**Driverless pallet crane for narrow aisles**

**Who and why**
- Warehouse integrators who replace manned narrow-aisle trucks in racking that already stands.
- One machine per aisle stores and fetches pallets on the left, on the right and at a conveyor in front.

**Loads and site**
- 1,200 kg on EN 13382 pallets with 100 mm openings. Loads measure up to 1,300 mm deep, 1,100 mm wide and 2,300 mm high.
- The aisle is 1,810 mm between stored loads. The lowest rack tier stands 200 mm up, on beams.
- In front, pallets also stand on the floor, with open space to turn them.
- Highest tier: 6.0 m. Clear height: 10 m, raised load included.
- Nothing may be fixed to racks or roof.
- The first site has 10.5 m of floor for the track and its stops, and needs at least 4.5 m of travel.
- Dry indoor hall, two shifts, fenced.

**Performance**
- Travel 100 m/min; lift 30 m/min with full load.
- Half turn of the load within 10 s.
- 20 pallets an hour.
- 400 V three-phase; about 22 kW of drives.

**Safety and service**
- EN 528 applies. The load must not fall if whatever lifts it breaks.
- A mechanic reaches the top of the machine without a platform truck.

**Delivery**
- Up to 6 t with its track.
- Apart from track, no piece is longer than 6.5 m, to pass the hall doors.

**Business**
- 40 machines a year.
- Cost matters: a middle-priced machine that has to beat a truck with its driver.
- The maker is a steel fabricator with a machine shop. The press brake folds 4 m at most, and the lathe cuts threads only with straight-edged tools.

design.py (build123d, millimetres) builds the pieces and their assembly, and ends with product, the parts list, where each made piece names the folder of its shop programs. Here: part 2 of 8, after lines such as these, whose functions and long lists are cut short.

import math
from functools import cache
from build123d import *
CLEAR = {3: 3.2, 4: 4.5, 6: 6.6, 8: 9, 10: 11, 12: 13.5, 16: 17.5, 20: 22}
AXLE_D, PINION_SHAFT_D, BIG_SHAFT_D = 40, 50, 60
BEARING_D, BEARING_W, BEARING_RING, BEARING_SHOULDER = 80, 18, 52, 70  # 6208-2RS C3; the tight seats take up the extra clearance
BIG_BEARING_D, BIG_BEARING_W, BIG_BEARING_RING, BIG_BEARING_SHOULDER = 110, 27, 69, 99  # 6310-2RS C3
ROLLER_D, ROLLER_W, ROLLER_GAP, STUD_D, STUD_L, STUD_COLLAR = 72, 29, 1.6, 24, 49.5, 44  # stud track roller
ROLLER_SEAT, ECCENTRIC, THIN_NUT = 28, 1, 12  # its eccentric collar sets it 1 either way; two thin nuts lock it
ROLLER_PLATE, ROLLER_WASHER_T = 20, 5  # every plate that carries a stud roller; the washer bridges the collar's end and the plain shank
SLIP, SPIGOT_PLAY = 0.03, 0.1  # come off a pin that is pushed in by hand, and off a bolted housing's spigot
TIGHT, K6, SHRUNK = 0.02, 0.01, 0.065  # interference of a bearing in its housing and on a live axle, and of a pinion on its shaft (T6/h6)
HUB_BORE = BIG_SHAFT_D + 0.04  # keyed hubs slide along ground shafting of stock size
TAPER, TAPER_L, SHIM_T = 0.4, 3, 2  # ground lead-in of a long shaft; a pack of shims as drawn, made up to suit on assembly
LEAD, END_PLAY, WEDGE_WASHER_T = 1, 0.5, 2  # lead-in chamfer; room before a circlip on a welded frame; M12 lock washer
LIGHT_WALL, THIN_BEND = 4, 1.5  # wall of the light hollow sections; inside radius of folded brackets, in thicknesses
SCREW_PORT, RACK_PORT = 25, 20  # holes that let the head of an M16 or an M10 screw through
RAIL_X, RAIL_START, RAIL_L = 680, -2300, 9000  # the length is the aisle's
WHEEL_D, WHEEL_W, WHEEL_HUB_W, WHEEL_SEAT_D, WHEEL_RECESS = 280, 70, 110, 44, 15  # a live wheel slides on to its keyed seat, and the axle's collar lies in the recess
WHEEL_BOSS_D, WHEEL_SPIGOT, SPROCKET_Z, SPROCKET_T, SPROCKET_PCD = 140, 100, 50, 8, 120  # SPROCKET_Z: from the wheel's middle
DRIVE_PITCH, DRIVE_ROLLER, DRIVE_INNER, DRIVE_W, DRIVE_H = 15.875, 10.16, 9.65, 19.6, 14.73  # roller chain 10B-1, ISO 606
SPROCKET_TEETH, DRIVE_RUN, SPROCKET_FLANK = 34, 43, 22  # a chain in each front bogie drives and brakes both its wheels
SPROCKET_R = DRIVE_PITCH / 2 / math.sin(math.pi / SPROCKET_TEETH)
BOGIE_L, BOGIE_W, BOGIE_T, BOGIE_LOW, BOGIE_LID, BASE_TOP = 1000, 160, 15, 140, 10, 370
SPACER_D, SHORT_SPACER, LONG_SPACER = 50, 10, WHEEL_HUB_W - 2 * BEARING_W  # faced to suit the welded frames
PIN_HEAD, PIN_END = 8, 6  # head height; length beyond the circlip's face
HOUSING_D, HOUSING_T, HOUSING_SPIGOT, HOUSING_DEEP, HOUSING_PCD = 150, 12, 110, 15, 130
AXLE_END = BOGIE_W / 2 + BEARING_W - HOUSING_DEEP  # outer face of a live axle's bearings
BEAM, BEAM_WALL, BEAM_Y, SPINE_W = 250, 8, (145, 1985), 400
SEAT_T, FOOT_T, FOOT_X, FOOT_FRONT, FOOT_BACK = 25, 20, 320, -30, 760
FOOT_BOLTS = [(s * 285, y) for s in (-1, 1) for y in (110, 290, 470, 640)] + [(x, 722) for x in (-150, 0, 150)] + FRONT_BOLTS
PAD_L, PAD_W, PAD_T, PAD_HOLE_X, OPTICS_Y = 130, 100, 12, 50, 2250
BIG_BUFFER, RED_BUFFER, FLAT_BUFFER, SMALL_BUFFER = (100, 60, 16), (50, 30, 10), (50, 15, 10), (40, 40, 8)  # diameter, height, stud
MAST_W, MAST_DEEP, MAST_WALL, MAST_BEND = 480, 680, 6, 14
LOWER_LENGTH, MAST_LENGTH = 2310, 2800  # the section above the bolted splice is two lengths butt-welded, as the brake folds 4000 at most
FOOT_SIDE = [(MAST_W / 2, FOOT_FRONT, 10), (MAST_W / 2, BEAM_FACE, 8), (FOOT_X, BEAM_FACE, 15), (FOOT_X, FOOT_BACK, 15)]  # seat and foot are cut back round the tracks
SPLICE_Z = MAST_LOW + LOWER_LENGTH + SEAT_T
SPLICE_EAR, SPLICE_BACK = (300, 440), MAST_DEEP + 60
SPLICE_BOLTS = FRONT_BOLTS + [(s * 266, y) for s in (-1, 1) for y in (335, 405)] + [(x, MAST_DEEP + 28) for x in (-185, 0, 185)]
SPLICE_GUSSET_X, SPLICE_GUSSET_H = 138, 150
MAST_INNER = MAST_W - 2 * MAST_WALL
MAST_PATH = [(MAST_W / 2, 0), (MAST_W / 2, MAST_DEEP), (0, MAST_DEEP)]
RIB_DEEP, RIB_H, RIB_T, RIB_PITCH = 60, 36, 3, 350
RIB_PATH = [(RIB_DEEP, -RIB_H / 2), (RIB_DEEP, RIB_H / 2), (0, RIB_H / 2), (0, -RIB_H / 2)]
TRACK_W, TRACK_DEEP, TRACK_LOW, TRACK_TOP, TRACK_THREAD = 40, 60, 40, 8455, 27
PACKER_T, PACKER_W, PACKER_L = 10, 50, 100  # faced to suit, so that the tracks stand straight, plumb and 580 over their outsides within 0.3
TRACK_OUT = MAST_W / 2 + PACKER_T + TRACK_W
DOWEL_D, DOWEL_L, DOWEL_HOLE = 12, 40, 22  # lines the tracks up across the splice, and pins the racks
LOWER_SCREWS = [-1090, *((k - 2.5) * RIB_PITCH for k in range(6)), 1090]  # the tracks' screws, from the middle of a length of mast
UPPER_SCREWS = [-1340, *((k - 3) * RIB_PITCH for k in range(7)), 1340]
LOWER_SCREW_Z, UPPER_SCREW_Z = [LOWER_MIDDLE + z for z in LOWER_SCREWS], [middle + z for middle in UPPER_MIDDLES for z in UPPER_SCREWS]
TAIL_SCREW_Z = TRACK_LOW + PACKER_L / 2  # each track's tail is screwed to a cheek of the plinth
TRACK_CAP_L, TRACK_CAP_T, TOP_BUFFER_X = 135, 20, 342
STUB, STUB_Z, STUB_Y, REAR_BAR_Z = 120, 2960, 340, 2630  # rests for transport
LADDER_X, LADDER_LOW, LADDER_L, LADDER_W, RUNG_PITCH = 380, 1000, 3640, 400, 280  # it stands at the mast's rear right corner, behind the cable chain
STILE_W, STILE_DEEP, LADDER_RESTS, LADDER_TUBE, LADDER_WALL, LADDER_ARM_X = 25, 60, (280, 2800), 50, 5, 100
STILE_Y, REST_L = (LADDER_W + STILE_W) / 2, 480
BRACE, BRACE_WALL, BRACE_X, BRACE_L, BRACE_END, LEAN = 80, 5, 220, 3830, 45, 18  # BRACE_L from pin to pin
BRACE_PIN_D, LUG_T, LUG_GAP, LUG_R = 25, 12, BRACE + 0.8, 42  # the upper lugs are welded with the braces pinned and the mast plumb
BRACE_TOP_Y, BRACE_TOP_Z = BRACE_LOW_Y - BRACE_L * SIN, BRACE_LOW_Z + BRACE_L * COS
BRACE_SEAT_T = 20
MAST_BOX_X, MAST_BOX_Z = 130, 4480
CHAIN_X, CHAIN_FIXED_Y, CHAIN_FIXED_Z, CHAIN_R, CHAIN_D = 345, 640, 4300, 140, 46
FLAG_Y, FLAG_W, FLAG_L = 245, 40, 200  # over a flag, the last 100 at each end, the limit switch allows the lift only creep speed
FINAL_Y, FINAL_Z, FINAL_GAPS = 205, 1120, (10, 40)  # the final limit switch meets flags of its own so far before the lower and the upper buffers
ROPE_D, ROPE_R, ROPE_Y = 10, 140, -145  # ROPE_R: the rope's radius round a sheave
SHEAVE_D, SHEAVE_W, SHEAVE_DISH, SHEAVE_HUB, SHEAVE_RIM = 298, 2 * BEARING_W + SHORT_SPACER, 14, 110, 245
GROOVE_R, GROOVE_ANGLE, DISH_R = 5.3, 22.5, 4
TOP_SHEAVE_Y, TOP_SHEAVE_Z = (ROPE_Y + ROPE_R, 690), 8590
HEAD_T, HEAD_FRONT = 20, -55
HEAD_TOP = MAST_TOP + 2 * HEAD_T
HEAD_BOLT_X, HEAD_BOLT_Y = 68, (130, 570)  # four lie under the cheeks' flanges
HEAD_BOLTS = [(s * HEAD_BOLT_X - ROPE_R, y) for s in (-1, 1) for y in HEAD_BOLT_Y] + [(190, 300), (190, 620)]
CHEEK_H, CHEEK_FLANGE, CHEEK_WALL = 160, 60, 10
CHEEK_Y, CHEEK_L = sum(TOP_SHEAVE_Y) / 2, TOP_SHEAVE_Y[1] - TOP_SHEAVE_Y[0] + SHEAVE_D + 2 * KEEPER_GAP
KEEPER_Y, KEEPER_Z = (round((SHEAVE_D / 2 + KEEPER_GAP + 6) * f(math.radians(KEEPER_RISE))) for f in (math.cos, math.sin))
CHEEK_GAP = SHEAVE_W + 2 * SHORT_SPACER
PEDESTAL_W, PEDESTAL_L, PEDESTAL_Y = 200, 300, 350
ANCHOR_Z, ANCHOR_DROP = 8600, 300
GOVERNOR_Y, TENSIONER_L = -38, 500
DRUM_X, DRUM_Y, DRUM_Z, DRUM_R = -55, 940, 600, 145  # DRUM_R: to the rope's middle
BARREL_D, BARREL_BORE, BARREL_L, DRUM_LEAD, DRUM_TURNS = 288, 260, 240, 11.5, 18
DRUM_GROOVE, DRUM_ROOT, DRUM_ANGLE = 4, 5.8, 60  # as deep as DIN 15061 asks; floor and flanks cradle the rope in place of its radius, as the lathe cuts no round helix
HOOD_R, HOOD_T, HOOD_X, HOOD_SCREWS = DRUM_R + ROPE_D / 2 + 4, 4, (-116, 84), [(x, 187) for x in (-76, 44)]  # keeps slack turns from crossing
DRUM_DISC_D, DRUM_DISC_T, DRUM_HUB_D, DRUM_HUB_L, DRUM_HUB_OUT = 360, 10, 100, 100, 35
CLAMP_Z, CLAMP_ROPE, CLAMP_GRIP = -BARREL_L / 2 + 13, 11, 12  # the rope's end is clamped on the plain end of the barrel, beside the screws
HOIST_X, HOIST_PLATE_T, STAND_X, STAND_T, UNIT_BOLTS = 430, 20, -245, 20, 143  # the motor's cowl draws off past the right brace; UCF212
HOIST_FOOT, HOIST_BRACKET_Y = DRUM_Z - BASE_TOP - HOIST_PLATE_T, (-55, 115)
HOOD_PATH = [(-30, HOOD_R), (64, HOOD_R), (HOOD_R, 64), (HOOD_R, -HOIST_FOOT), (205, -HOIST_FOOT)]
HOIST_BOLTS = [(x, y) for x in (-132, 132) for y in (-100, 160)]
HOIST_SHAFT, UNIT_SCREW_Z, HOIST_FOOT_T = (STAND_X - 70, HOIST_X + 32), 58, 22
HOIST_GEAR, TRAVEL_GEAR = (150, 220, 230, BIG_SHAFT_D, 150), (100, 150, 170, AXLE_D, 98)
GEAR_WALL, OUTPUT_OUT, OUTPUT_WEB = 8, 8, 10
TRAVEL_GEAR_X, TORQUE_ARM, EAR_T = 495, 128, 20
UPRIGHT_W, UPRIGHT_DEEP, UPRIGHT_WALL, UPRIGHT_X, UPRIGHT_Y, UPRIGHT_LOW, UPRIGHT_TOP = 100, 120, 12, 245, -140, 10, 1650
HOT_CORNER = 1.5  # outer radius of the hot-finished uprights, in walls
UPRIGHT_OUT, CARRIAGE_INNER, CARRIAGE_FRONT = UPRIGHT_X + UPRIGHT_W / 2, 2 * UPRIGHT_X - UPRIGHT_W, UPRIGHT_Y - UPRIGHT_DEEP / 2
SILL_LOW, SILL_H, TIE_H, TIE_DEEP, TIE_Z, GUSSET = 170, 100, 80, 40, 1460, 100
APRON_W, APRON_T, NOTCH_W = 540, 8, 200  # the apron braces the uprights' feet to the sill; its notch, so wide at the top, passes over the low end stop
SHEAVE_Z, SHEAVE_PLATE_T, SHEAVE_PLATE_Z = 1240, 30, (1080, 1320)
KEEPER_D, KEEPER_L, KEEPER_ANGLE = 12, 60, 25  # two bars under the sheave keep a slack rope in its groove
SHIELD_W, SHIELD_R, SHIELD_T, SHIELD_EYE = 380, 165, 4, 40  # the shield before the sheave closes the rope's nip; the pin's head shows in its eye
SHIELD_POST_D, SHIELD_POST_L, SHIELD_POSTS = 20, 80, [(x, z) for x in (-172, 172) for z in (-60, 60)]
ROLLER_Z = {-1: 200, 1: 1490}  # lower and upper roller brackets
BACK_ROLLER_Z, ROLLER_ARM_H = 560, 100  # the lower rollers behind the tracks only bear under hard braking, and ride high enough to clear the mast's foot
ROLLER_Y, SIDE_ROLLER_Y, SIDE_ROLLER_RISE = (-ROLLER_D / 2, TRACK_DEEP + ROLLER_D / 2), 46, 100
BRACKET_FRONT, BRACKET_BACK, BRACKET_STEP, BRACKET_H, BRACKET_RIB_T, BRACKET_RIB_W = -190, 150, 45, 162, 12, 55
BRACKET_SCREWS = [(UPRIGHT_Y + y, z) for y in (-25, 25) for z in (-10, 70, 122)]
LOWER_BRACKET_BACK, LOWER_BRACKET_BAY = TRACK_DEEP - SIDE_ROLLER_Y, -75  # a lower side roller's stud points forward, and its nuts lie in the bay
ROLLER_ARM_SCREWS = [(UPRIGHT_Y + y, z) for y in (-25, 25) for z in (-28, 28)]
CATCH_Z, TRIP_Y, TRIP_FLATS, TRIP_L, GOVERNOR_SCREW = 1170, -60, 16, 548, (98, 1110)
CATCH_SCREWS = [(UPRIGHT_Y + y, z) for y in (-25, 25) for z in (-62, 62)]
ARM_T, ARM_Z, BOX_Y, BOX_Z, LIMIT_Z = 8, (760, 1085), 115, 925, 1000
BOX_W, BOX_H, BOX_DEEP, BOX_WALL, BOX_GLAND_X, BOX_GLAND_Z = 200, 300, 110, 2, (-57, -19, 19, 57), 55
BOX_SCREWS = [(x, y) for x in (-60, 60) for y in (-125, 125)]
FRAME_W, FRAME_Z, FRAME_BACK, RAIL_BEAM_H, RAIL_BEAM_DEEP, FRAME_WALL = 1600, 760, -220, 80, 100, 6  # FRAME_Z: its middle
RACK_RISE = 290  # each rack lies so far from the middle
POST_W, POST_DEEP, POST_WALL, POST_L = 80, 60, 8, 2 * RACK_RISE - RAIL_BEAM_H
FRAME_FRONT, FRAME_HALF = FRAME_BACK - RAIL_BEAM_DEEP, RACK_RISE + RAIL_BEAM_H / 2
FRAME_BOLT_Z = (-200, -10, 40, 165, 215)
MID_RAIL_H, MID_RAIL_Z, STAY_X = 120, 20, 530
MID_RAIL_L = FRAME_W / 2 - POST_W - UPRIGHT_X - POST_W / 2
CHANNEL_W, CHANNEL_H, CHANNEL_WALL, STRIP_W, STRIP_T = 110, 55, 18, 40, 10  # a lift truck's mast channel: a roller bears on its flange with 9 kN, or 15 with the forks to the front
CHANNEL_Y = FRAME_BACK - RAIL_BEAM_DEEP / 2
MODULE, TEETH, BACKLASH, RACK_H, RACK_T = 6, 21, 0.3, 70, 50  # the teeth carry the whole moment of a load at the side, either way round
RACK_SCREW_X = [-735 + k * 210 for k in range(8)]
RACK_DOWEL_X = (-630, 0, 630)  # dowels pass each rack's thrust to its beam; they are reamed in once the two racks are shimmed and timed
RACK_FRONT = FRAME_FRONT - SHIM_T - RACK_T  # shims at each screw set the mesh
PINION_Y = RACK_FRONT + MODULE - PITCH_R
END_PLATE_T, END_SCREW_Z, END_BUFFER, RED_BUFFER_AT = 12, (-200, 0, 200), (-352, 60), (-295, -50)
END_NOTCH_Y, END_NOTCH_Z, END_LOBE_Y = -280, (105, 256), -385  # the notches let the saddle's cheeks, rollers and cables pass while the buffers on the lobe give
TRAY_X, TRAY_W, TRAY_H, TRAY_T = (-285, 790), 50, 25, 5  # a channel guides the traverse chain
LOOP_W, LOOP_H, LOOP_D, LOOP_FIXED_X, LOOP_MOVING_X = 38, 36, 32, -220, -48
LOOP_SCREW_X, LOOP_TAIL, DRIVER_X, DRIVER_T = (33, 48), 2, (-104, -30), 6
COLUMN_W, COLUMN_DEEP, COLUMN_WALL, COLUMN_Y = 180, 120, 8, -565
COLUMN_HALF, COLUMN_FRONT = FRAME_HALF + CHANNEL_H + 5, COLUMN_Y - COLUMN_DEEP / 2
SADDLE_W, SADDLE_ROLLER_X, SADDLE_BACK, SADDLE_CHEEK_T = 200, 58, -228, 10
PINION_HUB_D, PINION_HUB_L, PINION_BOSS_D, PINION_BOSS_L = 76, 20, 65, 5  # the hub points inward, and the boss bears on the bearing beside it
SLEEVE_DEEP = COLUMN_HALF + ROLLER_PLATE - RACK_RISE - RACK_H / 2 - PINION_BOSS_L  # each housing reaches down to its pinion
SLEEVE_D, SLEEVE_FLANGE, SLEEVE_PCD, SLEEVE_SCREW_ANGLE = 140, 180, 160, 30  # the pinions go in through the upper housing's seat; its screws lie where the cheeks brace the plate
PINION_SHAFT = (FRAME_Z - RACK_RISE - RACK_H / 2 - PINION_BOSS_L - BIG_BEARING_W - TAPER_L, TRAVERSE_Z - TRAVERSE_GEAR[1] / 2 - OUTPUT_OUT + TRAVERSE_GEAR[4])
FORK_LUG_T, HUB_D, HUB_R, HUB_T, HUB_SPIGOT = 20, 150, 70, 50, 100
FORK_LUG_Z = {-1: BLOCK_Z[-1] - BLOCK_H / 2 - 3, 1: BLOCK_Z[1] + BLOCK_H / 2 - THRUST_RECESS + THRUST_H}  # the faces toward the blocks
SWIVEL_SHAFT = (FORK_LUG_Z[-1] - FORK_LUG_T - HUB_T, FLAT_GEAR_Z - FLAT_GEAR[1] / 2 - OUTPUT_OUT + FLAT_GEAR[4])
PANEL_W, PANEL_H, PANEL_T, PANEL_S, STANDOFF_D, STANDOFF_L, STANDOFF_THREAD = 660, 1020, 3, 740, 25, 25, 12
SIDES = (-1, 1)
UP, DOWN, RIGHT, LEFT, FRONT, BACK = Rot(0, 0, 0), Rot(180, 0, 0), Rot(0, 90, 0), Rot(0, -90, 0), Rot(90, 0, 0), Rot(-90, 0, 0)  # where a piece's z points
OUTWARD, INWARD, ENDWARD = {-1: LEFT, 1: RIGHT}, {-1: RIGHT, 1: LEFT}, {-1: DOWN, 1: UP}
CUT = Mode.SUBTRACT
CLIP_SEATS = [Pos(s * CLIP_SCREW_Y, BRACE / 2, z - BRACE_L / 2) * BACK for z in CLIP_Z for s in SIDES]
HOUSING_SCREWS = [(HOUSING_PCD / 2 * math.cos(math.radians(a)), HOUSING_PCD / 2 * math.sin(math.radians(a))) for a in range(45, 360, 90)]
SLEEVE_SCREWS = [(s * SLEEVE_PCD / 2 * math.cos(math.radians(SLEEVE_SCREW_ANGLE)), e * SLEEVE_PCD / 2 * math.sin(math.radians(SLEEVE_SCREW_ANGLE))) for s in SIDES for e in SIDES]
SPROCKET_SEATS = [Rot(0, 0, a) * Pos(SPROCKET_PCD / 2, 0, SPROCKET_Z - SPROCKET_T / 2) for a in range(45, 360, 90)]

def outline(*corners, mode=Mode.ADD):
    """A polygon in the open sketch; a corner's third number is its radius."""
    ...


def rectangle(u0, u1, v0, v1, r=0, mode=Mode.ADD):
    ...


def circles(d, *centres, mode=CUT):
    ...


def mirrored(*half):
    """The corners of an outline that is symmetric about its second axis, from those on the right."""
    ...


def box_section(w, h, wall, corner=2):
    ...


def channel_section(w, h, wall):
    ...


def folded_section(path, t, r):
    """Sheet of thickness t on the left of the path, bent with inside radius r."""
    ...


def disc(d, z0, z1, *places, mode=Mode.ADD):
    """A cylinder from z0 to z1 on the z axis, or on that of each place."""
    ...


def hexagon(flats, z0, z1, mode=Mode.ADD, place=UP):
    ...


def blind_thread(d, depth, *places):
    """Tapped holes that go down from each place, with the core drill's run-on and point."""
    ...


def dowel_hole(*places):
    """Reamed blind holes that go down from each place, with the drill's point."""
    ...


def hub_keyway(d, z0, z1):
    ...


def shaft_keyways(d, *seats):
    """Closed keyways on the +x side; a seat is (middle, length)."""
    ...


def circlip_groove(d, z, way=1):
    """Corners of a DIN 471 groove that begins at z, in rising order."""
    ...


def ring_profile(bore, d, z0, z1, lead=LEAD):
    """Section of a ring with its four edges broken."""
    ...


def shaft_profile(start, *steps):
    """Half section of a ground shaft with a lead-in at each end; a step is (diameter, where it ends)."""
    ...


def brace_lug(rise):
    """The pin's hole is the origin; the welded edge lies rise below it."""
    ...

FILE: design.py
def make_upper_brace_lug():
    return brace_lug(BRACE_TOP_Y - MAST_DEEP - BRACE_SEAT_T)


def make_brace():
    with BuildPart() as tube:
        with BuildSketch():
            box_section(BRACE, BRACE, BRACE_WALL)
        extrude(amount=BRACE_L / 2 + BRACE_END, both=True)
        disc(BRACE_PIN_D, -BRACE, BRACE, *(Pos(0, 0, s * BRACE_L / 2) * RIGHT for s in SIDES), mode=CUT)
        disc(4, -BRACE_WALL, 0, *CLIP_SEATS, mode=CUT)
    return tube.part


# ================================================================ wheels, axles and sheaves
def seated_bore(width):
    """A bore with a 6208 seat at each end, from the top down."""
    seat, lip, half = (BEARING_D - TIGHT) / 2, BEARING_SHOULDER / 2, width / 2
    upper = [(seat + LEAD, half), (seat, half - LEAD), (seat, half - BEARING_W), (lip, half - BEARING_W)]
    return upper + [(r, -z) for r, z in reversed(upper)]


WHEEL_SIDE = [(WHEEL_D / 2, WHEEL_W / 2 - 3), (WHEEL_D / 2 - 3, WHEEL_W / 2), (WHEEL_BOSS_D / 2, WHEEL_W / 2), (WHEEL_BOSS_D / 2, SPROCKET_Z - SPROCKET_T / 2), (WHEEL_SPIGOT / 2, SPROCKET_Z - SPROCKET_T / 2),
              (WHEEL_SPIGOT / 2, WHEEL_HUB_W / 2 - LEAD), (WHEEL_SPIGOT / 2 - LEAD, WHEEL_HUB_W / 2)]
WHEEL_TREAD = [(r, -z) for r, z in reversed(WHEEL_SIDE)] + WHEEL_SIDE
IDLE_WHEEL = WHEEL_TREAD + seated_bore(WHEEL_HUB_W)
WHEEL_BORE_R, COLLAR_Z, SPROCKET_THREAD = WHEEL_SEAT_D / 2, WHEEL_RECESS - WHEEL_HUB_W / 2, 15
LIVE_WHEEL = WHEEL_TREAD + [(WHEEL_BORE_R + LEAD, WHEEL_HUB_W / 2), (WHEEL_BORE_R, WHEEL_HUB_W / 2 - LEAD), (WHEEL_BORE_R, COLLAR_Z + LEAD), (WHEEL_BORE_R + LEAD, COLLAR_Z),
                            (30, COLLAR_Z), (30, LEAD - WHEEL_HUB_W / 2), (30 + LEAD, -WHEEL_HUB_W / 2)]
SHEAVE_BLANK = ring_profile(0, SHEAVE_D, -SHEAVE_W / 2, SHEAVE_W / 2)[2:6] + seated_bore(SHEAVE_W)
GROOVE_CENTRE = ROPE_R - ROPE_D / 2 + GROOVE_R


def housing_profile(d, width, shoulder, flange, spigot, deep):
    """A flange with a spigot so deep, and a bearing's seat in the spigot's end."""
    seat, r = (d - TIGHT) / 2, (spigot - SPIGOT_PLAY) / 2
    return [(seat, LEAD - deep), (seat + LEAD, -deep), (r - LEAD, -deep), (r, LEAD - deep), (r, 0), (flange / 2, 0), (flange / 2, HOUSING_T - LEAD), (flange / 2 - LEAD, HOUSING_T),
            (shoulder / 2, HOUSING_T), (shoulder / 2, width - deep), (seat, width - deep)]


HOUSING = housing_profile(BEARING_D, BEARING_W, BEARING_SHOULDER, HOUSING_D, HOUSING_SPIGOT, HOUSING_DEEP)
PINION_HOUSING = housing_profile(BIG_BEARING_D, BIG_BEARING_W, BIG_BEARING_SHOULDER, SLEEVE_FLANGE, SLEEVE_D, SLEEVE_DEEP)


def pin_profile(d, grip):
    """A headed pin: the head's seat at z = 0, a circlip behind the grip."""
    r, head, end = (d - SLIP) / 2, d / 2 + 5, grip + PIN_END
    groove = [(min(x, r), z) for x, z in circlip_groove(d, grip + END_PLAY)]
    return [(0, -PIN_HEAD), (head - LEAD, -PIN_HEAD), (head, LEAD - PIN_HEAD), (head, 0), (r, 0), *groove, (r, end - LEAD), (r - LEAD, end), (0, end)]


def axle_profile(end, stock=0):
    """From the outer end: bearing seat, collar, wheel seat, bearing seat; beyond that a gear unit slides on. stock: left on the seats for grinding."""
    start, inner, hub = -AXLE_END - PIN_END, AXLE_END - BEARING_W, WHEEL_HUB_W / 2 - 1
    r, plain, seat, collar = (AXLE_D + K6) / 2 + stock, (AXLE_D - SLIP) / 2 + stock, (WHEEL_SEAT_D - SLIP) / 2 + stock, BEARING_RING / 2
    (_, a), *outer, (_, b) = circlip_groove(AXLE_D, -AXLE_END - END_PLAY, -1)
    (_, c), *groove, (_, d) = circlip_groove(AXLE_D, AXLE_END + END_PLAY)
    return [(0, start), (plain - LEAD, start), (plain, start + LEAD), (plain, a), *outer, (r, b), (r, -inner), (collar, -inner), (collar, COLLAR_Z), (seat, COLLAR_Z), (seat, hub - LEAD), (seat - LEAD, hub), (r, hub),
            (r, c), *groove, (plain, d), (plain, end - LEAD), (plain - LEAD, end), (0, end)]


SHEAVE_GRIP, BRACE_GRIP = CHEEK_GAP + 2 * CHEEK_WALL, LUG_GAP + 2 * LUG_T
WHEEL_PIN, SHEAVE_PIN, BRACE_PIN = pin_profile(AXLE_D, BOGIE_W), pin_profile(AXLE_D, SHEAVE_GRIP), pin_profile(BRACE_PIN_D, BRACE_GRIP)
DRIVE_AXLE_END = RAIL_X - TRAVEL_GEAR_X - TRAVEL_GEAR[1] / 2 - OUTPUT_OUT + TRAVEL_GEAR[4]
LIVE_AXLE, DRIVE_AXLE = axle_profile(AXLE_END + PIN_END), axle_profile(DRIVE_AXLE_END)
SHORT_KEY, KEY_L, LONG_KEY, END_THREAD = 63, 80, 90, 22
WHEEL_KEY, TRAVEL_KEY = (WHEEL_RECESS / 2, KEY_L), (DRIVE_AXLE_END - 60, SHORT_KEY)
SHORT_RING, LONG_RING = (ring_profile(AXLE_D + 0.2, SPACER_D, -length / 2, length / 2, 0.5) for length in (SHORT_SPACER, LONG_SPACER))


def turned(profile):
    """A plain turned piece from its half section (radius, z)."""
    with BuildPart() as piece:
        with BuildSketch(Plane.XZ):
            outline(*profile)
        revolve(axis=Axis.Z)
    return piece.part


def make_idle_wheel():
    with BuildPart() as wheel:
        add(turned(IDLE_WHEEL))
        blind_thread(8, SPROCKET_THREAD, *SPROCKET_SEATS)
    return wheel.part


def make_live_wheel():
    with BuildPart() as wheel:
        add(turned(LIVE_WHEEL))
        hub_keyway(WHEEL_SEAT_D, -WHEEL_HUB_W / 2, WHEEL_HUB_W / 2)
        blind_thread(8, SPROCKET_THREAD, *SPROCKET_SEATS)
    return wheel.part


def make_sprocket():
    flank, root, tip = math.radians(SPROCKET_FLANK), DRIVE_ROLLER / 2 + 0.1, round(SPROCKET_R + 4)
    apex = SPROCKET_R - root / math.sin(flank)  # where a gap's flanks would meet
    mouth = (tip + 0.5 - apex) * math.tan(flank)
    with BuildPart() as sprocket:
        with BuildSketch(mode=Mode.PRIVATE) as gap:
            outline((apex, 0, root), (tip + 0.5, -mouth), (tip + 0.5, mouth))
        with BuildSketch():
            Circle(tip)
            with PolarLocations(0, SPROCKET_TEETH):
                add(gap.sketch, mode=CUT)
            circles(WHEEL_SPIGOT + 0.3, (0, 0))
            with PolarLocations(SPROCKET_PCD / 2, len(SPROCKET_SEATS), 45):
                Circle(CLEAR[8] / 2, mode=CUT)
        extrude(amount=SPROCKET_T / 2, both=True)
    return sprocket.part


def make_wheel_pin():
    return turned(WHEEL_PIN)


def make_sheave_pin():
    return turned(SHEAVE_PIN)


def make_brace_pin():
    return turned(BRACE_PIN)


def make_short_spacer():
    return turned(SHORT_RING)


def make_long_spacer():
    return turned(LONG_RING)


def make_live_axle():
    with BuildPart() as axle:
        add(turned(LIVE_AXLE))
        shaft_keyways(WHEEL_SEAT_D, WHEEL_KEY)
    return axle.part


def make_drive_axle():
    with BuildPart() as axle:
        add(turned(DRIVE_AXLE))
        shaft_keyways(WHEEL_SEAT_D, WHEEL_KEY)
        shaft_keyways(AXLE_D, TRAVEL_KEY)
        blind_thread(12, END_THREAD, Pos(0, 0, DRIVE_AXLE_END))
    return axle.part


def flanged_housing(profile, screws):
    with BuildPart() as housing:
        add(turned(profile))
        disc(CLEAR[10], 0, HOUSING_T, *(Pos(*at) for at in screws), mode=CUT)
    return housing.part


def make_bearing_housing():
    return flanged_housing(HOUSING, HOUSING_SCREWS)


def make_pinion_housing():
    return flanged_housing(PINION_HOUSING, SLEEVE_SCREWS)


def make_roller_washer():
    with BuildPart() as washer:
        with BuildSketch():
            Circle(STUD_COLLAR / 2)
            circles(ROLLER_SEAT + 0.4, (0, 0))
        extrude(amount=ROLLER_WASHER_T)
    return washer.part


def make_sheave():
    flank = math.radians(GROOVE_ANGLE)
    root = GROOVE_CENTRE - GROOVE_R / math.sin(flank)  # where the flanks would meet
    mouth = (SHEAVE_D / 2 + 1 - root) * math.tan(flank)
    with BuildPart() as sheave:
        with BuildSketch(Plane.XZ):
            outline(*SHEAVE_BLANK)
            outline((root, 0, GROOVE_R), (SHEAVE_D / 2 + 1, -mouth), (SHEAVE_D / 2 + 1, mouth), mode=CUT)
            for s in SIDES:
                floor = s * (SHEAVE_W / 2 - SHEAVE_DISH)
                outline((SHEAVE_HUB / 2, floor, DISH_R), (SHEAVE_RIM / 2, floor, DISH_R), (SHEAVE_RIM / 2, s * SHEAVE_W), (SHEAVE_HUB / 2, s * SHEAVE_W), mode=CUT)
        revolve(axis=Axis.Z)
    return sheave.part


# ================================================================ mast
def mast_shell(length, screws):
    """One side and half of the back; the track's screws go through its front edge."""
    with BuildPart() as shell:
        with BuildSketch():
            folded_section(MAST_PATH, MAST_WALL, MAST_BEND)
        extrude(amount=length / 2, both=True)
        disc(CLEAR[16], -MAST_WALL, 0, *(Pos(MAST_W / 2, TRACK_DEEP / 2, z) * RIGHT for z in screws), mode=CUT)
    return shell.part


def make_lower_mast_shell():
    return mast_shell(LOWER_LENGTH, LOWER_SCREWS)


def make_mast_shell():
    return mast_shell(MAST_LENGTH, UPPER_SCREWS)


def mast_front(length):
    with BuildPart() as plate:
        with BuildSketch(Plane.XZ):
            Rectangle(MAST_INNER, length)
        extrude(amount=-MAST_WALL)
    return plate.part


def make_lower_mast_front():
    return mast_front(LOWER_LENGTH)


def make_mast_front():
    return mast_front(MAST_LENGTH)


def splice_plate(t, hole):
    with BuildPart() as plate:
        with BuildSketch():
            outline(*mirrored((MAST_W / 2, 0), (MAST_W / 2, SPLICE_EAR[0] - 30, 20), (TRACK_OUT, SPLICE_EAR[0], 15), (TRACK_OUT, SPLICE_EAR[1], 15), (MAST_W / 2, SPLICE_EAR[1] + 30, 20), (MAST_W / 2, SPLICE_BACK, 20)))
            rectangle(-150, 150, 160, 590, 60, CUT)
            circles(hole, *SPLICE_BOLTS)
        extrude(amount=t)
    return plate.part


def make_splice_seat():
    return splice_plate(SEAT_T, 20)


def make_splice_flange():
    return splice_plate(FOOT_T, CLEAR[20])


def make_splice_gusset():
    """Stands in the recess of the mast's front, on the foot or under the splice."""
    with BuildPart() as plate:
        with BuildSketch(Plane.YZ):
            outline((RIB_DEEP, 0), (RIB_DEEP, SPLICE_GUSSET_H), (RIB_DEEP - 10, SPLICE_GUSSET_H), (5, 15), (5, 0))
        extrude(amount=5, both=True)
    return plate.part


def make_diaphragm():
    front, back = RIB_DEEP + MAST_WALL, MAST_DEEP - MAST_WALL
    with BuildPart() as plate:
        with BuildSketch():
            outline(*mirrored((MAST_INNER / 2 - 20, front), (MAST_INNER / 2, front + 20), (MAST_INNER / 2, back - 25), (MAST_INNER / 2 - 25, back)))
            rectangle(-150, 150, front + 85, back - 85, 80, CUT)
        extrude(amount=MAST_WALL)
    return plate.part


def make_rib():
    with BuildPart() as rib:
        with BuildSketch(Plane.YZ):
            folded_section(RIB_PATH, RIB_T, THIN_BEND * RIB_T)
        extrude(amount=MAST_INNER / 2, both=True)
    return rib.part


LOWER_TRACK_SEATS, UPPER_TRACK_SEATS = ([Pos(-TRACK_W / 2, 0, z - SPLICE_Z) * LEFT for z in heights] for heights in ([TAIL_SCREW_Z, *LOWER_SCREW_Z], UPPER_SCREW_Z))


def lift_track(end, seats):
    """From the splice at z = 0 up or down to its end; tapped from the mast's side."""
    dowel = ENDWARD[-1 if end > SPLICE_Z else 1]
    with BuildPart() as bar:
        with BuildSketch():
            Rectangle(TRACK_W, TRACK_DEEP)
        extrude(amount=end - SPLICE_Z)
        blind_thread(16, TRACK_THREAD, *seats)
        dowel_hole(dowel)
    return bar.part


def make_lower_lift_track():
    return lift_track(TRACK_LOW, LOWER_TRACK_SEATS)


def make_lift_track():
    return lift_track(TRACK_TOP, UPPER_TRACK_SEATS)


def make_track_packer():
    with BuildPart() as plate:
        with BuildSketch():
            Rectangle(PACKER_L, PACKER_W)
            circles(CLEAR[16], (0, 0))
        extrude(amount=PACKER_T)
    return plate.part


def make_ladder_arm():
    with BuildPart() as tube:
        with BuildSketch(Plane.YZ):
            box_section(LADDER_TUBE, LADDER_TUBE, LADDER_WALL)
        extrude(amount=LADDER_X - LADDER_ARM_X)
    return tube.part


REST_SEATS = [Pos(LADDER_TUBE / 2, s * STILE_Y) * RIGHT for s in SIDES]


def make_ladder_rest():
    with BuildPart() as tube:
        with BuildSketch(Plane.XZ):
            box_section(LADDER_TUBE, LADDER_TUBE, LADDER_WALL)
        extrude(amount=REST_L / 2, both=True)
        disc(8, -LADDER_WALL, 0, *REST_SEATS, mode=CUT)
    return tube.part


def make_track_cap():
    with BuildPart() as plate:
        with BuildSketch():
            outline((0, -TRACK_DEEP / 2), (TRACK_CAP_L, -TRACK_DEEP / 2, 12), (TRACK_CAP_L, TRACK_DEEP / 2, 12), (0, TRACK_DEEP / 2))
            circles(RED_BUFFER[2], (TOP_BUFFER_X - MAST_W / 2, 0))
        extrude(amount=TRACK_CAP_T)
    return plate.part


def make_mast_foot():
    with BuildPart() as plate:
        with BuildSketch():
            outline(*mirrored((40, GOVERNOR_Y - 20, 10), (70, FOOT_FRONT), *FOOT_SIDE))
            rectangle(-150, 150, 160, 590, 60, CUT)
            circles(CLEAR[20], *FOOT_BOLTS)
            circles(12, (0, GOVERNOR_Y))
        extrude(amount=FOOT_T)
    return plate.part


def make_foot_gusset():
    with BuildPart() as plate:
        with BuildSketch(Plane.XZ):
            outline((0, 0), (FOOT_X - MAST_W / 2 - 8, 0), (FOOT_X - MAST_W / 2 - 8, 30), (15, 250), (0, 250))
        extrude(amount=6, both=True)
    return plate.part


def make_mast_cap():
    with BuildPart() as plate:
        with BuildSketch():
            outline(*mirrored((MAST_W / 2, 0), (MAST_W / 2, MAST_DEEP, MAST_BEND + MAST_WALL)))
            circles(16, *HEAD_BOLTS)
        extrude(amount=HEAD_T)
    return plate.part


def make_transport_bar():
    with BuildPart() as tube:
        with BuildSketch(Plane.YZ):
            box_section(RIB_DEEP, STUB, LIGHT_WALL)
        extrude(amount=MAST_INNER / 2, both=True)
    return tube.part


def make_transport_stub():
    with BuildPart() as tube:
        with BuildSketch(Plane.XZ):
            box_section(TRACK_OUT - MAST_W / 2, STUB, LIGHT_WALL)
        extrude(amount=STUB / 2, both=True)
    return tube.part


def make_brace_seat():
    with BuildPart() as plate:
        with BuildSketch(Plane.XZ):
            RectangleRounded(2 * BRACE_X + BRACE_GRIP + 20, 160, 10)
        extrude(amount=-BRACE_SEAT_T)
    return plate.part


def make_box_pad():
    """Carries the mast's junction box and the fixed end of the cable chain."""
    reach, low = CHAIN_X + 35 - MAST_BOX_X, CHAIN_FIXED_Z - MAST_BOX_Z - 40
    with BuildPart() as plate:
        with BuildSketch(Plane.XZ):
            outline((-90, low, 10), (reach, low, 10), (reach, low + 110, 10), (90, low + 110, 20), (90, BOX_H / 2, 10), (-90, BOX_H / 2, 10))
            circles(6, *BOX_SCREWS)
            circles(8, *((CHAIN_X - MAST_BOX_X, CHAIN_FIXED_Z - MAST_BOX_Z + z) for z in (0, 40)))
        extrude(amount=-PAD_T)
    return plate.part


def make_limit_flag():
    with BuildPart() as bar:
        Box(FLAG_W, FLAG_W / 2, FLAG_L)
    return bar.part


def make_head_plate():
    with BuildPart() as plate:
        with BuildSketch():
            outline(*mirrored((30, HEAD_FRONT, 10), (70, 0), (MAST_W / 2 - 1, 0), (MAST_W / 2 - 1, MAST_DEEP, MAST_BEND + MAST_WALL)))
            circles(CLEAR[16], *HEAD_BOLTS)
            circles(12, (0, GOVERNOR_Y))
        extrude(amount=HEAD_T)
    return plate.part


def make_head_pedestal():
    with BuildPart() as tube:
        with BuildSketch():
            box_section(PEDESTAL_W - 10, PEDESTAL_L, BEAM_WALL)
        extrude(amount=TOP_SHEAVE_Z - CHEEK_H / 2 - HEAD_TOP)
    return tube.part

def make_head_cheek():
    """A channel along x; its flanges point to +z, and the head's screws go down through them."""
    with BuildPart() as cheek:
        with BuildSketch(Plane.YZ):
            channel_section(CHEEK_H, CHEEK_FLANGE, CHEEK_WALL)
        extrude(amount=CHEEK_L / 2, both=True)
        disc(AXLE_D, 0, CHEEK_WALL, *(Pos(y - CHEEK_Y, 0) for y in TOP_SHEAVE_Y), mode=CUT)
        disc(SCREW_PORT, -CHEEK_H, CHEEK_H, *(Pos(y - CHEEK_Y, 0, HEAD_BOLT_X - CHEEK_GAP / 2) * BACK for y in HEAD_BOLT_Y), mode=CUT)
    return cheek.part


def make_head_end():
    with BuildPart() as plate:
        with BuildSketch():
            Rectangle(CHEEK_GAP + 2 * CHEEK_FLANGE, CHEEK_H)
        extrude(amount=CHEEK_WALL)
    return plate.part


def make_keeper_lug():
    with BuildPart() as plate:
        with BuildSketch(Plane.YZ):
            outline(*mirrored((35, CHEEK_H / 2 - KEEPER_Z), (16, 0)))
            Circle(16)
            circles(CLEAR[12], (0, 0))
        extrude(amount=CHEEK_WALL / 2, both=True)
    return plate.part


def make_anchor_lug():
    eye = ANCHOR_Z - HEAD_TOP
    with BuildPart() as plate:
        with BuildSketch(Plane.YZ):
            outline((10, 0), (220, 0), (220, 25), (20, eye + LUG_R, 60), (ROPE_Y, eye + LUG_R), (ROPE_Y, eye - LUG_R), (10, eye - LUG_R - 20, 50))
            circles(2 * LUG_R, (ROPE_Y, eye), mode=Mode.ADD)
            circles(BRACE_PIN_D + 0.3, (ROPE_Y, eye))
        extrude(amount=LUG_T / 2, both=True)
    return plate.part


# ================================================================ hoist
def make_hoist_plate():
    with BuildPart() as plate:
        with BuildSketch():
            rectangle(STAND_X - 20, HOIST_X + 165, -170, 210, 15)
            circles(16, *((HOIST_X + x, y) for x, y in HOIST_BOLTS))
            circles(8, *((DRUM_X + x, y) for x, y in HOOD_SCREWS))
        extrude(amount=HOIST_PLATE_T)
    return plate.part


def make_hoist_bracket():
    """Carries the hoist plate's overhang; a travel motor's cable passes through the notch."""
    reach = HOIST_X + 130 - SPINE_W / 2
    with BuildPart() as plate:
        with BuildSketch(Plane.XZ):
            outline((0, 20 - BEAM), (20, 20 - BEAM), (reach, -25), (reach, 0), (35, 0), (35, -85, 15), (0, -85))
        extrude(amount=6, both=True)
    return plate.part


def make_drum_hood():
    with BuildPart() as hood:
        with BuildSketch(Plane.YZ.offset(HOOD_X[0])):
            folded_section(HOOD_PATH, HOOD_T, THIN_BEND * HOOD_T)
        extrude(amount=HOOD_X[1] - HOOD_X[0])
        disc(CLEAR[8], 0, HOOD_T, *(Pos(*at, -HOIST_FOOT) for at in HOOD_SCREWS), mode=CUT)
    return hood.part


def make_drum_stand():
    with BuildPart() as plate:
        with BuildSketch(Plane.YZ):
            outline(*mirrored((150, BASE_TOP + HOIST_PLATE_T - DRUM_Z), (135, 0)))
            Circle(135)
            circles(BIG_SHAFT_D + 20, (0, 0))
            with GridLocations(UNIT_BOLTS, UNIT_BOLTS, 2, 2):
                Circle(8, mode=CUT)
        extrude(amount=STAND_T)
    return plate.part


BARREL = ring_profile(BARREL_BORE, BARREL_D, -BARREL_L / 2, BARREL_L / 2)
DRUM_HUB = ring_profile(HUB_BORE, DRUM_HUB_D, 0, DRUM_HUB_L)
GROOVE_START = BARREL_L / 2 - DRUM_TURNS * DRUM_LEAD
CLAMP_SEATS = [Rot(0, 0, a) * RIGHT for a in (170, 190)]


def make_drum_barrel():
    """One layer of rope in a right-hand groove that runs out at the free end."""
    floor, half, flank = BARREL_D / 2 - DRUM_GROOVE, DRUM_ROOT / 2, DRUM_GROOVE + 0.5
    mouth = half + flank * math.tan(math.radians(DRUM_ANGLE / 2))
    with BuildSketch(Plane.XZ) as section:
        outline((floor, -half), (floor + flank, -mouth), (floor + flank, mouth), (floor, half))
    half_turn = Edge.make_helix(DRUM_LEAD, DRUM_LEAD / 2, floor)
    path = Wire([Pos(0, 0, k * DRUM_LEAD / 2) * Rot(0, 0, 180 * k) * half_turn for k in range(2 * DRUM_TURNS + 2)])
    groove = Solid.sweep(section.sketch.face(), path, is_frenet=True)
    with BuildPart() as barrel:
        add(turned(BARREL))
        disc(10, BARREL_BORE / 2 - 2, BARREL_D, *(Pos(0, 0, CLAMP_Z) * seat for seat in CLAMP_SEATS), mode=CUT)
        add(Pos(0, 0, GROOVE_START) * groove, mode=CUT, clean=False)
    return barrel.part


def make_drum_disc():
    with BuildPart() as plate:
        with BuildSketch():
            Circle(DRUM_DISC_D / 2)
            circles(DRUM_HUB_D + 0.4, (0, 0))
            with PolarLocations(95, 4):
                Circle(15, mode=CUT)
        extrude(amount=DRUM_DISC_T)
    return plate.part


DRUM_SCREW = Pos(0, 0, DRUM_HUB_L - 14) * LEFT


def make_drum_hub():
    with BuildPart() as hub:
        add(turned(DRUM_HUB))
        hub_keyway(BIG_SHAFT_D, 0, DRUM_HUB_L)
        disc(12, 0, DRUM_HUB_D, DRUM_SCREW, mode=CUT)
    return hub.part


DRUM_HUB_Z = BARREL_L / 2 + DRUM_DISC_T + DRUM_HUB_OUT - DRUM_HUB_L
HOIST_KEYS = [(DRUM_X + s * (DRUM_HUB_Z + DRUM_HUB_L / 2), LONG_KEY) for s in SIDES] + [(HOIST_SHAFT[1] - 85, LONG_KEY)]
PINION_KEYS = [(FRAME_Z + s * (RACK_RISE + (PINION_BOSS_L - PINION_HUB_L) / 2), KEY_L) for s in SIDES] + [(PINION_SHAFT[1] - 50, KEY_L)]
SWIVEL_KEYS = [(FORK_LUG_Z[e] + e * (FORK_LUG_T + HUB_T) / 2, SHORT_KEY) for e in SIDES] + [(SWIVEL_SHAFT[1] - 50, KEY_L)]
SWIVEL_KEYWAYS = [(SWIVEL_KEYS[0][0] - 10, SHORT_KEY + 20), *SWIVEL_KEYS[1:]]  # the lowest runs out of the shaft's end, and its key is driven in from below
DRUM_SHAFT_PROFILE, SWIVEL_SHAFT_PROFILE = (shaft_profile(start, (BIG_SHAFT_D, end)) for start, end in (HOIST_SHAFT, SWIVEL_SHAFT))
PINION_OUT, EASED_D = RACK_RISE + RACK_H / 2 + PINION_BOSS_L, PINION_SHAFT_D - 2 * SLIP  # beyond the pinions the shaft is eased for its bearings and the gear unit
PINION_SHAFT_STEPS = [(EASED_D, FRAME_Z - PINION_OUT), (PINION_SHAFT_D, FRAME_Z + PINION_OUT), (EASED_D, PINION_SHAFT[1])]
PINION_SHAFT_PROFILE = shaft_profile(PINION_SHAFT[0], *PINION_SHAFT_STEPS)


def keyed_shaft(d, profile, keys):
    """A ground shaft, tapped at its upper end for the gear unit's fixing screw."""
    with BuildPart() as shaft:
        add(turned(profile))
        shaft_keyways(d, *keys)
        blind_thread(12, END_THREAD, Pos(0, 0, profile[-1][1]))
    return shaft.part


def make_drum_shaft():
    return keyed_shaft(BIG_SHAFT_D, DRUM_SHAFT_PROFILE, HOIST_KEYS)


# ================================================================ carriage
UPRIGHT_HOLES = [*((y, ROLLER_Z[e] + e * z) for e in SIDES for y, z in BRACKET_SCREWS), *((y, BACK_ROLLER_Z + z) for y, z in ROLLER_ARM_SCREWS), *((y, CATCH_Z + z) for y, z in CATCH_SCREWS)]
UPRIGHT_SEATS = [Pos(UPRIGHT_W / 2, y - UPRIGHT_Y, z) * RIGHT for y, z in UPRIGHT_HOLES]


def make_upright():
    """Tapped on its +x side for two roller brackets, a roller arm and the safety catch."""
    with BuildPart() as tube:
        with BuildSketch(Plane.XY.offset(UPRIGHT_LOW)):
            box_section(UPRIGHT_W, UPRIGHT_DEEP, UPRIGHT_WALL, HOT_CORNER)
        extrude(amount=UPRIGHT_TOP - UPRIGHT_LOW)
        disc(12, -UPRIGHT_WALL, 0, *UPRIGHT_SEATS, mode=CUT)
    return tube.part


def make_upright_cap():
    with BuildPart() as plate:
        with BuildSketch():
            RectangleRounded(UPRIGHT_W, UPRIGHT_DEEP, HOT_CORNER * UPRIGHT_WALL)
        extrude(amount=6)
    return plate.part


def make_carriage_sill():
    with BuildPart() as tube:
        with BuildSketch(Plane.YZ):
            box_section(UPRIGHT_DEEP, SILL_H, BEAM_WALL)
        extrude(amount=CARRIAGE_INNER / 2, both=True)
    return tube.part


def make_apron():
    with BuildPart() as plate:
        with BuildSketch(Plane.XZ):
            outline(*mirrored((NOTCH_W / 2, SILL_LOW, 12), (CARRIAGE_INNER / 2 + 15, UPRIGHT_LOW, 5), (APRON_W / 2, UPRIGHT_LOW, 5), (APRON_W / 2, SILL_LOW + SILL_H, 5)))
        extrude(amount=APRON_T)
    return plate.part


def make_carriage_tie():
    with BuildPart() as tube:
        with BuildSketch(Plane.YZ):
            box_section(TIE_DEEP, TIE_H, LIGHT_WALL)
        extrude(amount=CARRIAGE_INNER / 2, both=True)
    return tube.part


def make_sheave_plate():
    with BuildPart() as plate:
        with BuildSketch(Plane.XZ):
            rectangle(-CARRIAGE_INNER / 2, CARRIAGE_INNER / 2, *(z - SHEAVE_Z for z in SHEAVE_PLATE_Z))
            circles(AXLE_D, (0, 0))
            circles(10, *((s * GOVERNOR_SCREW[0], GOVERNOR_SCREW[1] - SHEAVE_Z) for s in SIDES))
        extrude(amount=-SHEAVE_PLATE_T)
    return plate.part


def make_rope_keeper():
    with BuildPart() as bar:
        disc(KEEPER_D, 0, KEEPER_L)
    return bar.part


def make_shield_post():
    with BuildPart() as post:
        disc(SHIELD_POST_D, 0, SHIELD_POST_L)
        blind_thread(6, STANDOFF_THREAD, Pos(0, 0, SHIELD_POST_L))
    return post.part


def make_sheave_shield():
    with BuildPart() as plate:
        with BuildSketch():
            rectangle(-SHIELD_W / 2, SHIELD_W / 2, -SHIELD_R - 10, SHEAVE_PLATE_Z[1] - SHEAVE_Z, 10)
            Circle(SHIELD_R)
            circles(SHIELD_EYE, (0, 0))
            circles(CLEAR[6], *SHIELD_POSTS)
        extrude(amount=SHIELD_T)
    return plate.part


def make_frame_pad():
    with BuildPart() as bar:
        with BuildSketch(Plane.XZ):
            Rectangle(POST_W, 2 * FRAME_HALF - 20)
            circles(16, *((0, z) for z in FRAME_BOLT_Z))
        extrude(amount=CARRIAGE_FRONT - FRAME_BACK)
    return bar.part


CHAIN_MOVING_Y, CHAIN_MOVING_Z = CHAIN_FIXED_Y - 2 * CHAIN_R, 800


def make_chain_arm():
    """Carries the carriage's junction box, the two limit switches and the moving end of the cable chain."""
    with BuildPart() as plate:
        with BuildSketch(Plane.YZ):
            outline((UPRIGHT_Y - 30, ARM_Z[0]), (CHAIN_MOVING_Y + 40, ARM_Z[0], 10), (CHAIN_MOVING_Y + 40, ARM_Z[0] + 120, 20), (FINAL_Y + 30, FINAL_Z + 25, 20), (FINAL_Y - 25, FINAL_Z + 25, 10),
                    (FINAL_Y - 25, ARM_Z[1], 10), (UPRIGHT_Y - 30, ARM_Z[1]))
            circles(6, *((BOX_Y + x, BOX_Z + y) for x, y in BOX_SCREWS))
            circles(8, *((CHAIN_MOVING_Y, CHAIN_MOVING_Z + z) for z in (0, 40)))
            circles(12, (FLAG_Y, LIMIT_Z), (FINAL_Y, FINAL_Z))
        extrude(amount=ARM_T)
    return plate.part


def make_roller_bracket():
    """z = 0 is the height of the two main rollers."""
    with BuildPart() as plate:
        with BuildSketch(Plane.YZ):
            outline((BRACKET_FRONT, -50, 10), (BRACKET_BACK, -50, 25), (BRACKET_BACK, BRACKET_STEP), (-BRACKET_STEP, BRACKET_STEP, 12), (-BRACKET_STEP, BRACKET_H), (BRACKET_FRONT, BRACKET_H))
            circles(ROLLER_SEAT, *((y, 0) for y in ROLLER_Y))
            circles(CLEAR[12], *BRACKET_SCREWS)
        extrude(amount=ROLLER_PLATE / 2, both=True)
    return plate.part


def make_lower_roller_bracket():
    """z = 0 is the height of its main roller; nothing of it reaches behind the track."""
    with BuildPart() as plate:
        with BuildSketch(Plane.YZ):
            outline((BRACKET_FRONT, 50, 10), (LOWER_BRACKET_BACK, 50, 25), (LOWER_BRACKET_BACK, -BRACKET_STEP), (LOWER_BRACKET_BAY, -BRACKET_STEP, 12), (LOWER_BRACKET_BAY, -BRACKET_H), (BRACKET_FRONT, -BRACKET_H))
            circles(ROLLER_SEAT, (ROLLER_Y[0], 0))
            circles(CLEAR[12], *((y, -z) for y, z in BRACKET_SCREWS))
        extrude(amount=ROLLER_PLATE / 2, both=True)
    return plate.part


def make_roller_arm():
    with BuildPart() as plate:
        with BuildSketch(Plane.YZ):
            rectangle(BRACKET_FRONT, BRACKET_BACK, -ROLLER_ARM_H / 2, ROLLER_ARM_H / 2, 15)
            circles(ROLLER_SEAT, (ROLLER_Y[1], 0))
            circles(CLEAR[12], *ROLLER_ARM_SCREWS)
        extrude(amount=ROLLER_PLATE / 2, both=True)
    return plate.part


def make_side_roller_lug():
    with BuildPart() as plate:
        with BuildSketch(Plane.XZ):
            rectangle(0, ROLLER_PLATE + BRACKET_RIB_W, BRACKET_STEP, BRACKET_H - BRACKET_RIB_T)
            circles(ROLLER_SEAT, (TRACK_OUT + ROLLER_D / 2 - UPRIGHT_OUT, SIDE_ROLLER_RISE))
        extrude(amount=ROLLER_PLATE / 2, both=True)
    return plate.part


def bracket_rib(back):
    with BuildPart() as plate:
        with BuildSketch():
            outline((0, BRACKET_FRONT), (14, BRACKET_FRONT), (BRACKET_RIB_W, -20), (BRACKET_RIB_W, back, 0 if back < BRACKET_BACK else 25), (0, back))
        extrude(amount=BRACKET_RIB_T / 2, both=True)
    return plate.part


def make_long_bracket_rib():
    return bracket_rib(BRACKET_BACK)


def make_short_bracket_rib():
    return bracket_rib(SIDE_ROLLER_Y + ROLLER_PLATE)


def make_lower_bracket_rib():
    return bracket_rib(LOWER_BRACKET_BACK)


def make_trip_rod():
    """Hexagon bar: the governor turns it, and it lifts the wedges of both safety catches."""
    with BuildPart() as rod:
        hexagon(TRIP_FLATS, -TRIP_L / 2, TRIP_L / 2)
    return rod.part


# ================================================================ traverse frame
def make_rack_beam():
    """The rack's screws and dowels go in through the larger holes in the back."""
    with BuildPart() as tube:
        with BuildSketch(Plane.YZ):
            box_section(RAIL_BEAM_DEEP, RAIL_BEAM_H, FRAME_WALL)
        extrude(amount=FRAME_W / 2, both=True)
        disc(CLEAR[10], 0, RAIL_BEAM_DEEP, *(Pos(x, 0, 0) * FRONT for x in RACK_SCREW_X), mode=CUT)
        disc(DOWEL_D, 0, RAIL_BEAM_DEEP, *(Pos(x, 0, 0) * FRONT for x in RACK_DOWEL_X), mode=CUT)
        disc(RACK_PORT, 0, RAIL_BEAM_DEEP, *(Pos(x, 0, 0) * BACK for x in (*RACK_SCREW_X, *RACK_DOWEL_X)), mode=CUT)
    return tube.part


def make_inner_post():
    """The screws that hold the frame go in through the larger holes in the front."""
    with BuildPart() as tube:
        with BuildSketch():
            box_section(POST_W, POST_DEEP, POST_WALL)
        extrude(amount=POST_L / 2, both=True)
        disc(SCREW_PORT, 0, POST_DEEP, *(Pos(0, 0, z) * FRONT for z in FRAME_BOLT_Z), mode=CUT)
        disc(CLEAR[16], 0, POST_DEEP, *(Pos(0, 0, z) * BACK for z in FRAME_BOLT_Z), mode=CUT)
    return tube.part


def make_end_post():
    with BuildPart() as tube:
        with BuildSketch():
            box_section(POST_W, POST_DEEP, POST_WALL)
        extrude(amount=POST_L / 2, both=True)
        disc(8, 0, POST_W, *(Pos(0, 0, z) * RIGHT for z in END_SCREW_Z), mode=CUT)
    return tube.part


def make_mid_rail():
    with BuildPart() as tube:
        with BuildSketch(Plane.YZ):
            box_section(POST_DEEP, MID_RAIL_H, LIGHT_WALL)
        extrude(amount=MID_RAIL_L / 2, both=True)
    return tube.part


def frame_stay(length):
    with BuildPart() as plate:
        with BuildSketch(Plane.YZ):
            Rectangle(POST_DEEP - 16, length)
        extrude(amount=5, both=True)
    return plate.part


STAY_L = {e: POST_L / 2 - MID_RAIL_H / 2 - e * MID_RAIL_Z for e in SIDES}


def make_upper_stay():
    return frame_stay(STAY_L[1])


def make_lower_stay():
    return frame_stay(STAY_L[-1])


def make_roller_channel():
    with BuildPart() as channel:
        with BuildSketch(Plane.YZ):
            channel_section(CHANNEL_W, CHANNEL_H, CHANNEL_WALL)
        extrude(amount=FRAME_W / 2, both=True)
    return channel.part


def make_wear_strip():
    with BuildPart() as bar:
        Box(FRAME_W, STRIP_W, STRIP_T)
    return bar.part


RACK_THREAD = 20
RACK_SEATS, RACK_DOWEL_SEATS = ([Pos(x, RACK_T - MODULE, 0) * BACK for x in row] for row in (RACK_SCREW_X, RACK_DOWEL_X))


def make_rack():
    """The pitch line is y = 0 and the teeth point to -y."""
    step, lean = math.pi * MODULE, math.tan(math.radians(20))
    count = int(FRAME_W / 2 / step + 0.5)
    mouth, floor = step / 4 + MODULE * lean, step / 4 - 1.25 * MODULE * lean
    with BuildPart() as rack:
        with BuildSketch(mode=Mode.PRIVATE) as gap:
            outline(*mirrored((mouth, -MODULE), (floor, 1.25 * MODULE, 0.38 * MODULE)))
        with BuildSketch(Plane.XY.offset(-RACK_H / 2)):
            rectangle(-FRAME_W / 2, FRAME_W / 2, -MODULE, RACK_T - MODULE)
            with GridLocations(step, 0, 2 * count + 1, 1):
                add(gap.sketch, mode=CUT)
        extrude(amount=RACK_H)
        blind_thread(10, RACK_THREAD, *RACK_SEATS)
        dowel_hole(*RACK_DOWEL_SEATS)
    return rack.part


def make_rack_shim():
    """Hangs on a rack's screw by its slot."""
    half, slot = RACK_H / 2, CLEAR[10] / 2
    with BuildPart() as shim:
        with BuildSketch():
            outline(*mirrored((slot, slot, slot - 0.5), (slot, -half), (half, -half, 3), (half, half, 3)))
        extrude(amount=SHIM_T)
    return shim.part


def make_frame_end():
    with BuildPart() as plate:
        with BuildSketch(Plane.YZ):
            rectangle(RACK_FRONT, FRAME_BACK, -FRAME_HALF, FRAME_HALF, 8)
            for e in SIDES:
                rectangle(RACK_FRONT - 20, END_NOTCH_Y, *(e * z for z in END_NOTCH_Z), 6, CUT)
            rectangle(END_LOBE_Y, END_NOTCH_Y, -END_NOTCH_Z[0], END_NOTCH_Z[0], 8)
            circles(CLEAR[8], *((FRAME_BACK - POST_DEEP / 2, z) for z in END_SCREW_Z))
            circles(SMALL_BUFFER[2], *((END_BUFFER[0], e * END_BUFFER[1]) for e in SIDES))
            circles(FLAT_BUFFER[2], RED_BUFFER_AT)
        extrude(amount=END_PLATE_T / 2, both=True)
    return plate.part


def make_chain_tray():
    with BuildPart() as tray:
        with BuildSketch(Plane.YZ.offset(TRAY_X[0])):
            channel_section(TRAY_W, TRAY_H, TRAY_T)
        extrude(amount=TRAY_X[1] - TRAY_X[0])
        disc(4, 0, TRAY_T, *(Pos(LOOP_FIXED_X - x, 0) for x in LOOP_SCREW_X), mode=CUT)
    return tray.part


# ================================================================ saddle and boom
HAND_HOLE_D, HAND_HOLE = 50, Pos(0, -COLUMN_DEEP / 2, COLUMN_HALF - 80) * FRONT


def make_column():
    with BuildPart() as tube:
        with BuildSketch():
            box_section(COLUMN_W, COLUMN_DEEP, COLUMN_WALL)
        extrude(amount=COLUMN_HALF, both=True)
        disc(HAND_HOLE_D, -COLUMN_WALL, 0, HAND_HOLE, mode=CUT)
    return tube.part


SADDLE_ROLLER_Y = CHANNEL_Y - CHANNEL_W / 2 + CHANNEL_WALL + ROLLER_D / 2  # the upper rollers pull on the front flange; the lower ones press on the back flange


def saddle_plate(roller_y, *tapped):
    with BuildPart() as plate:
        with BuildSketch():
            rectangle(-SADDLE_W / 2, SADDLE_W / 2, COLUMN_FRONT - 8, SADDLE_BACK, 15)
            circles(ROLLER_SEAT, *((s * SADDLE_ROLLER_X, roller_y) for s in SIDES))
            circles(SLEEVE_D, (0, PINION_Y))
            circles(10, *((x, PINION_Y + y) for x, y in [*SLEEVE_SCREWS, *tapped]))
        extrude(amount=ROLLER_PLATE / 2, both=True)
    return plate.part
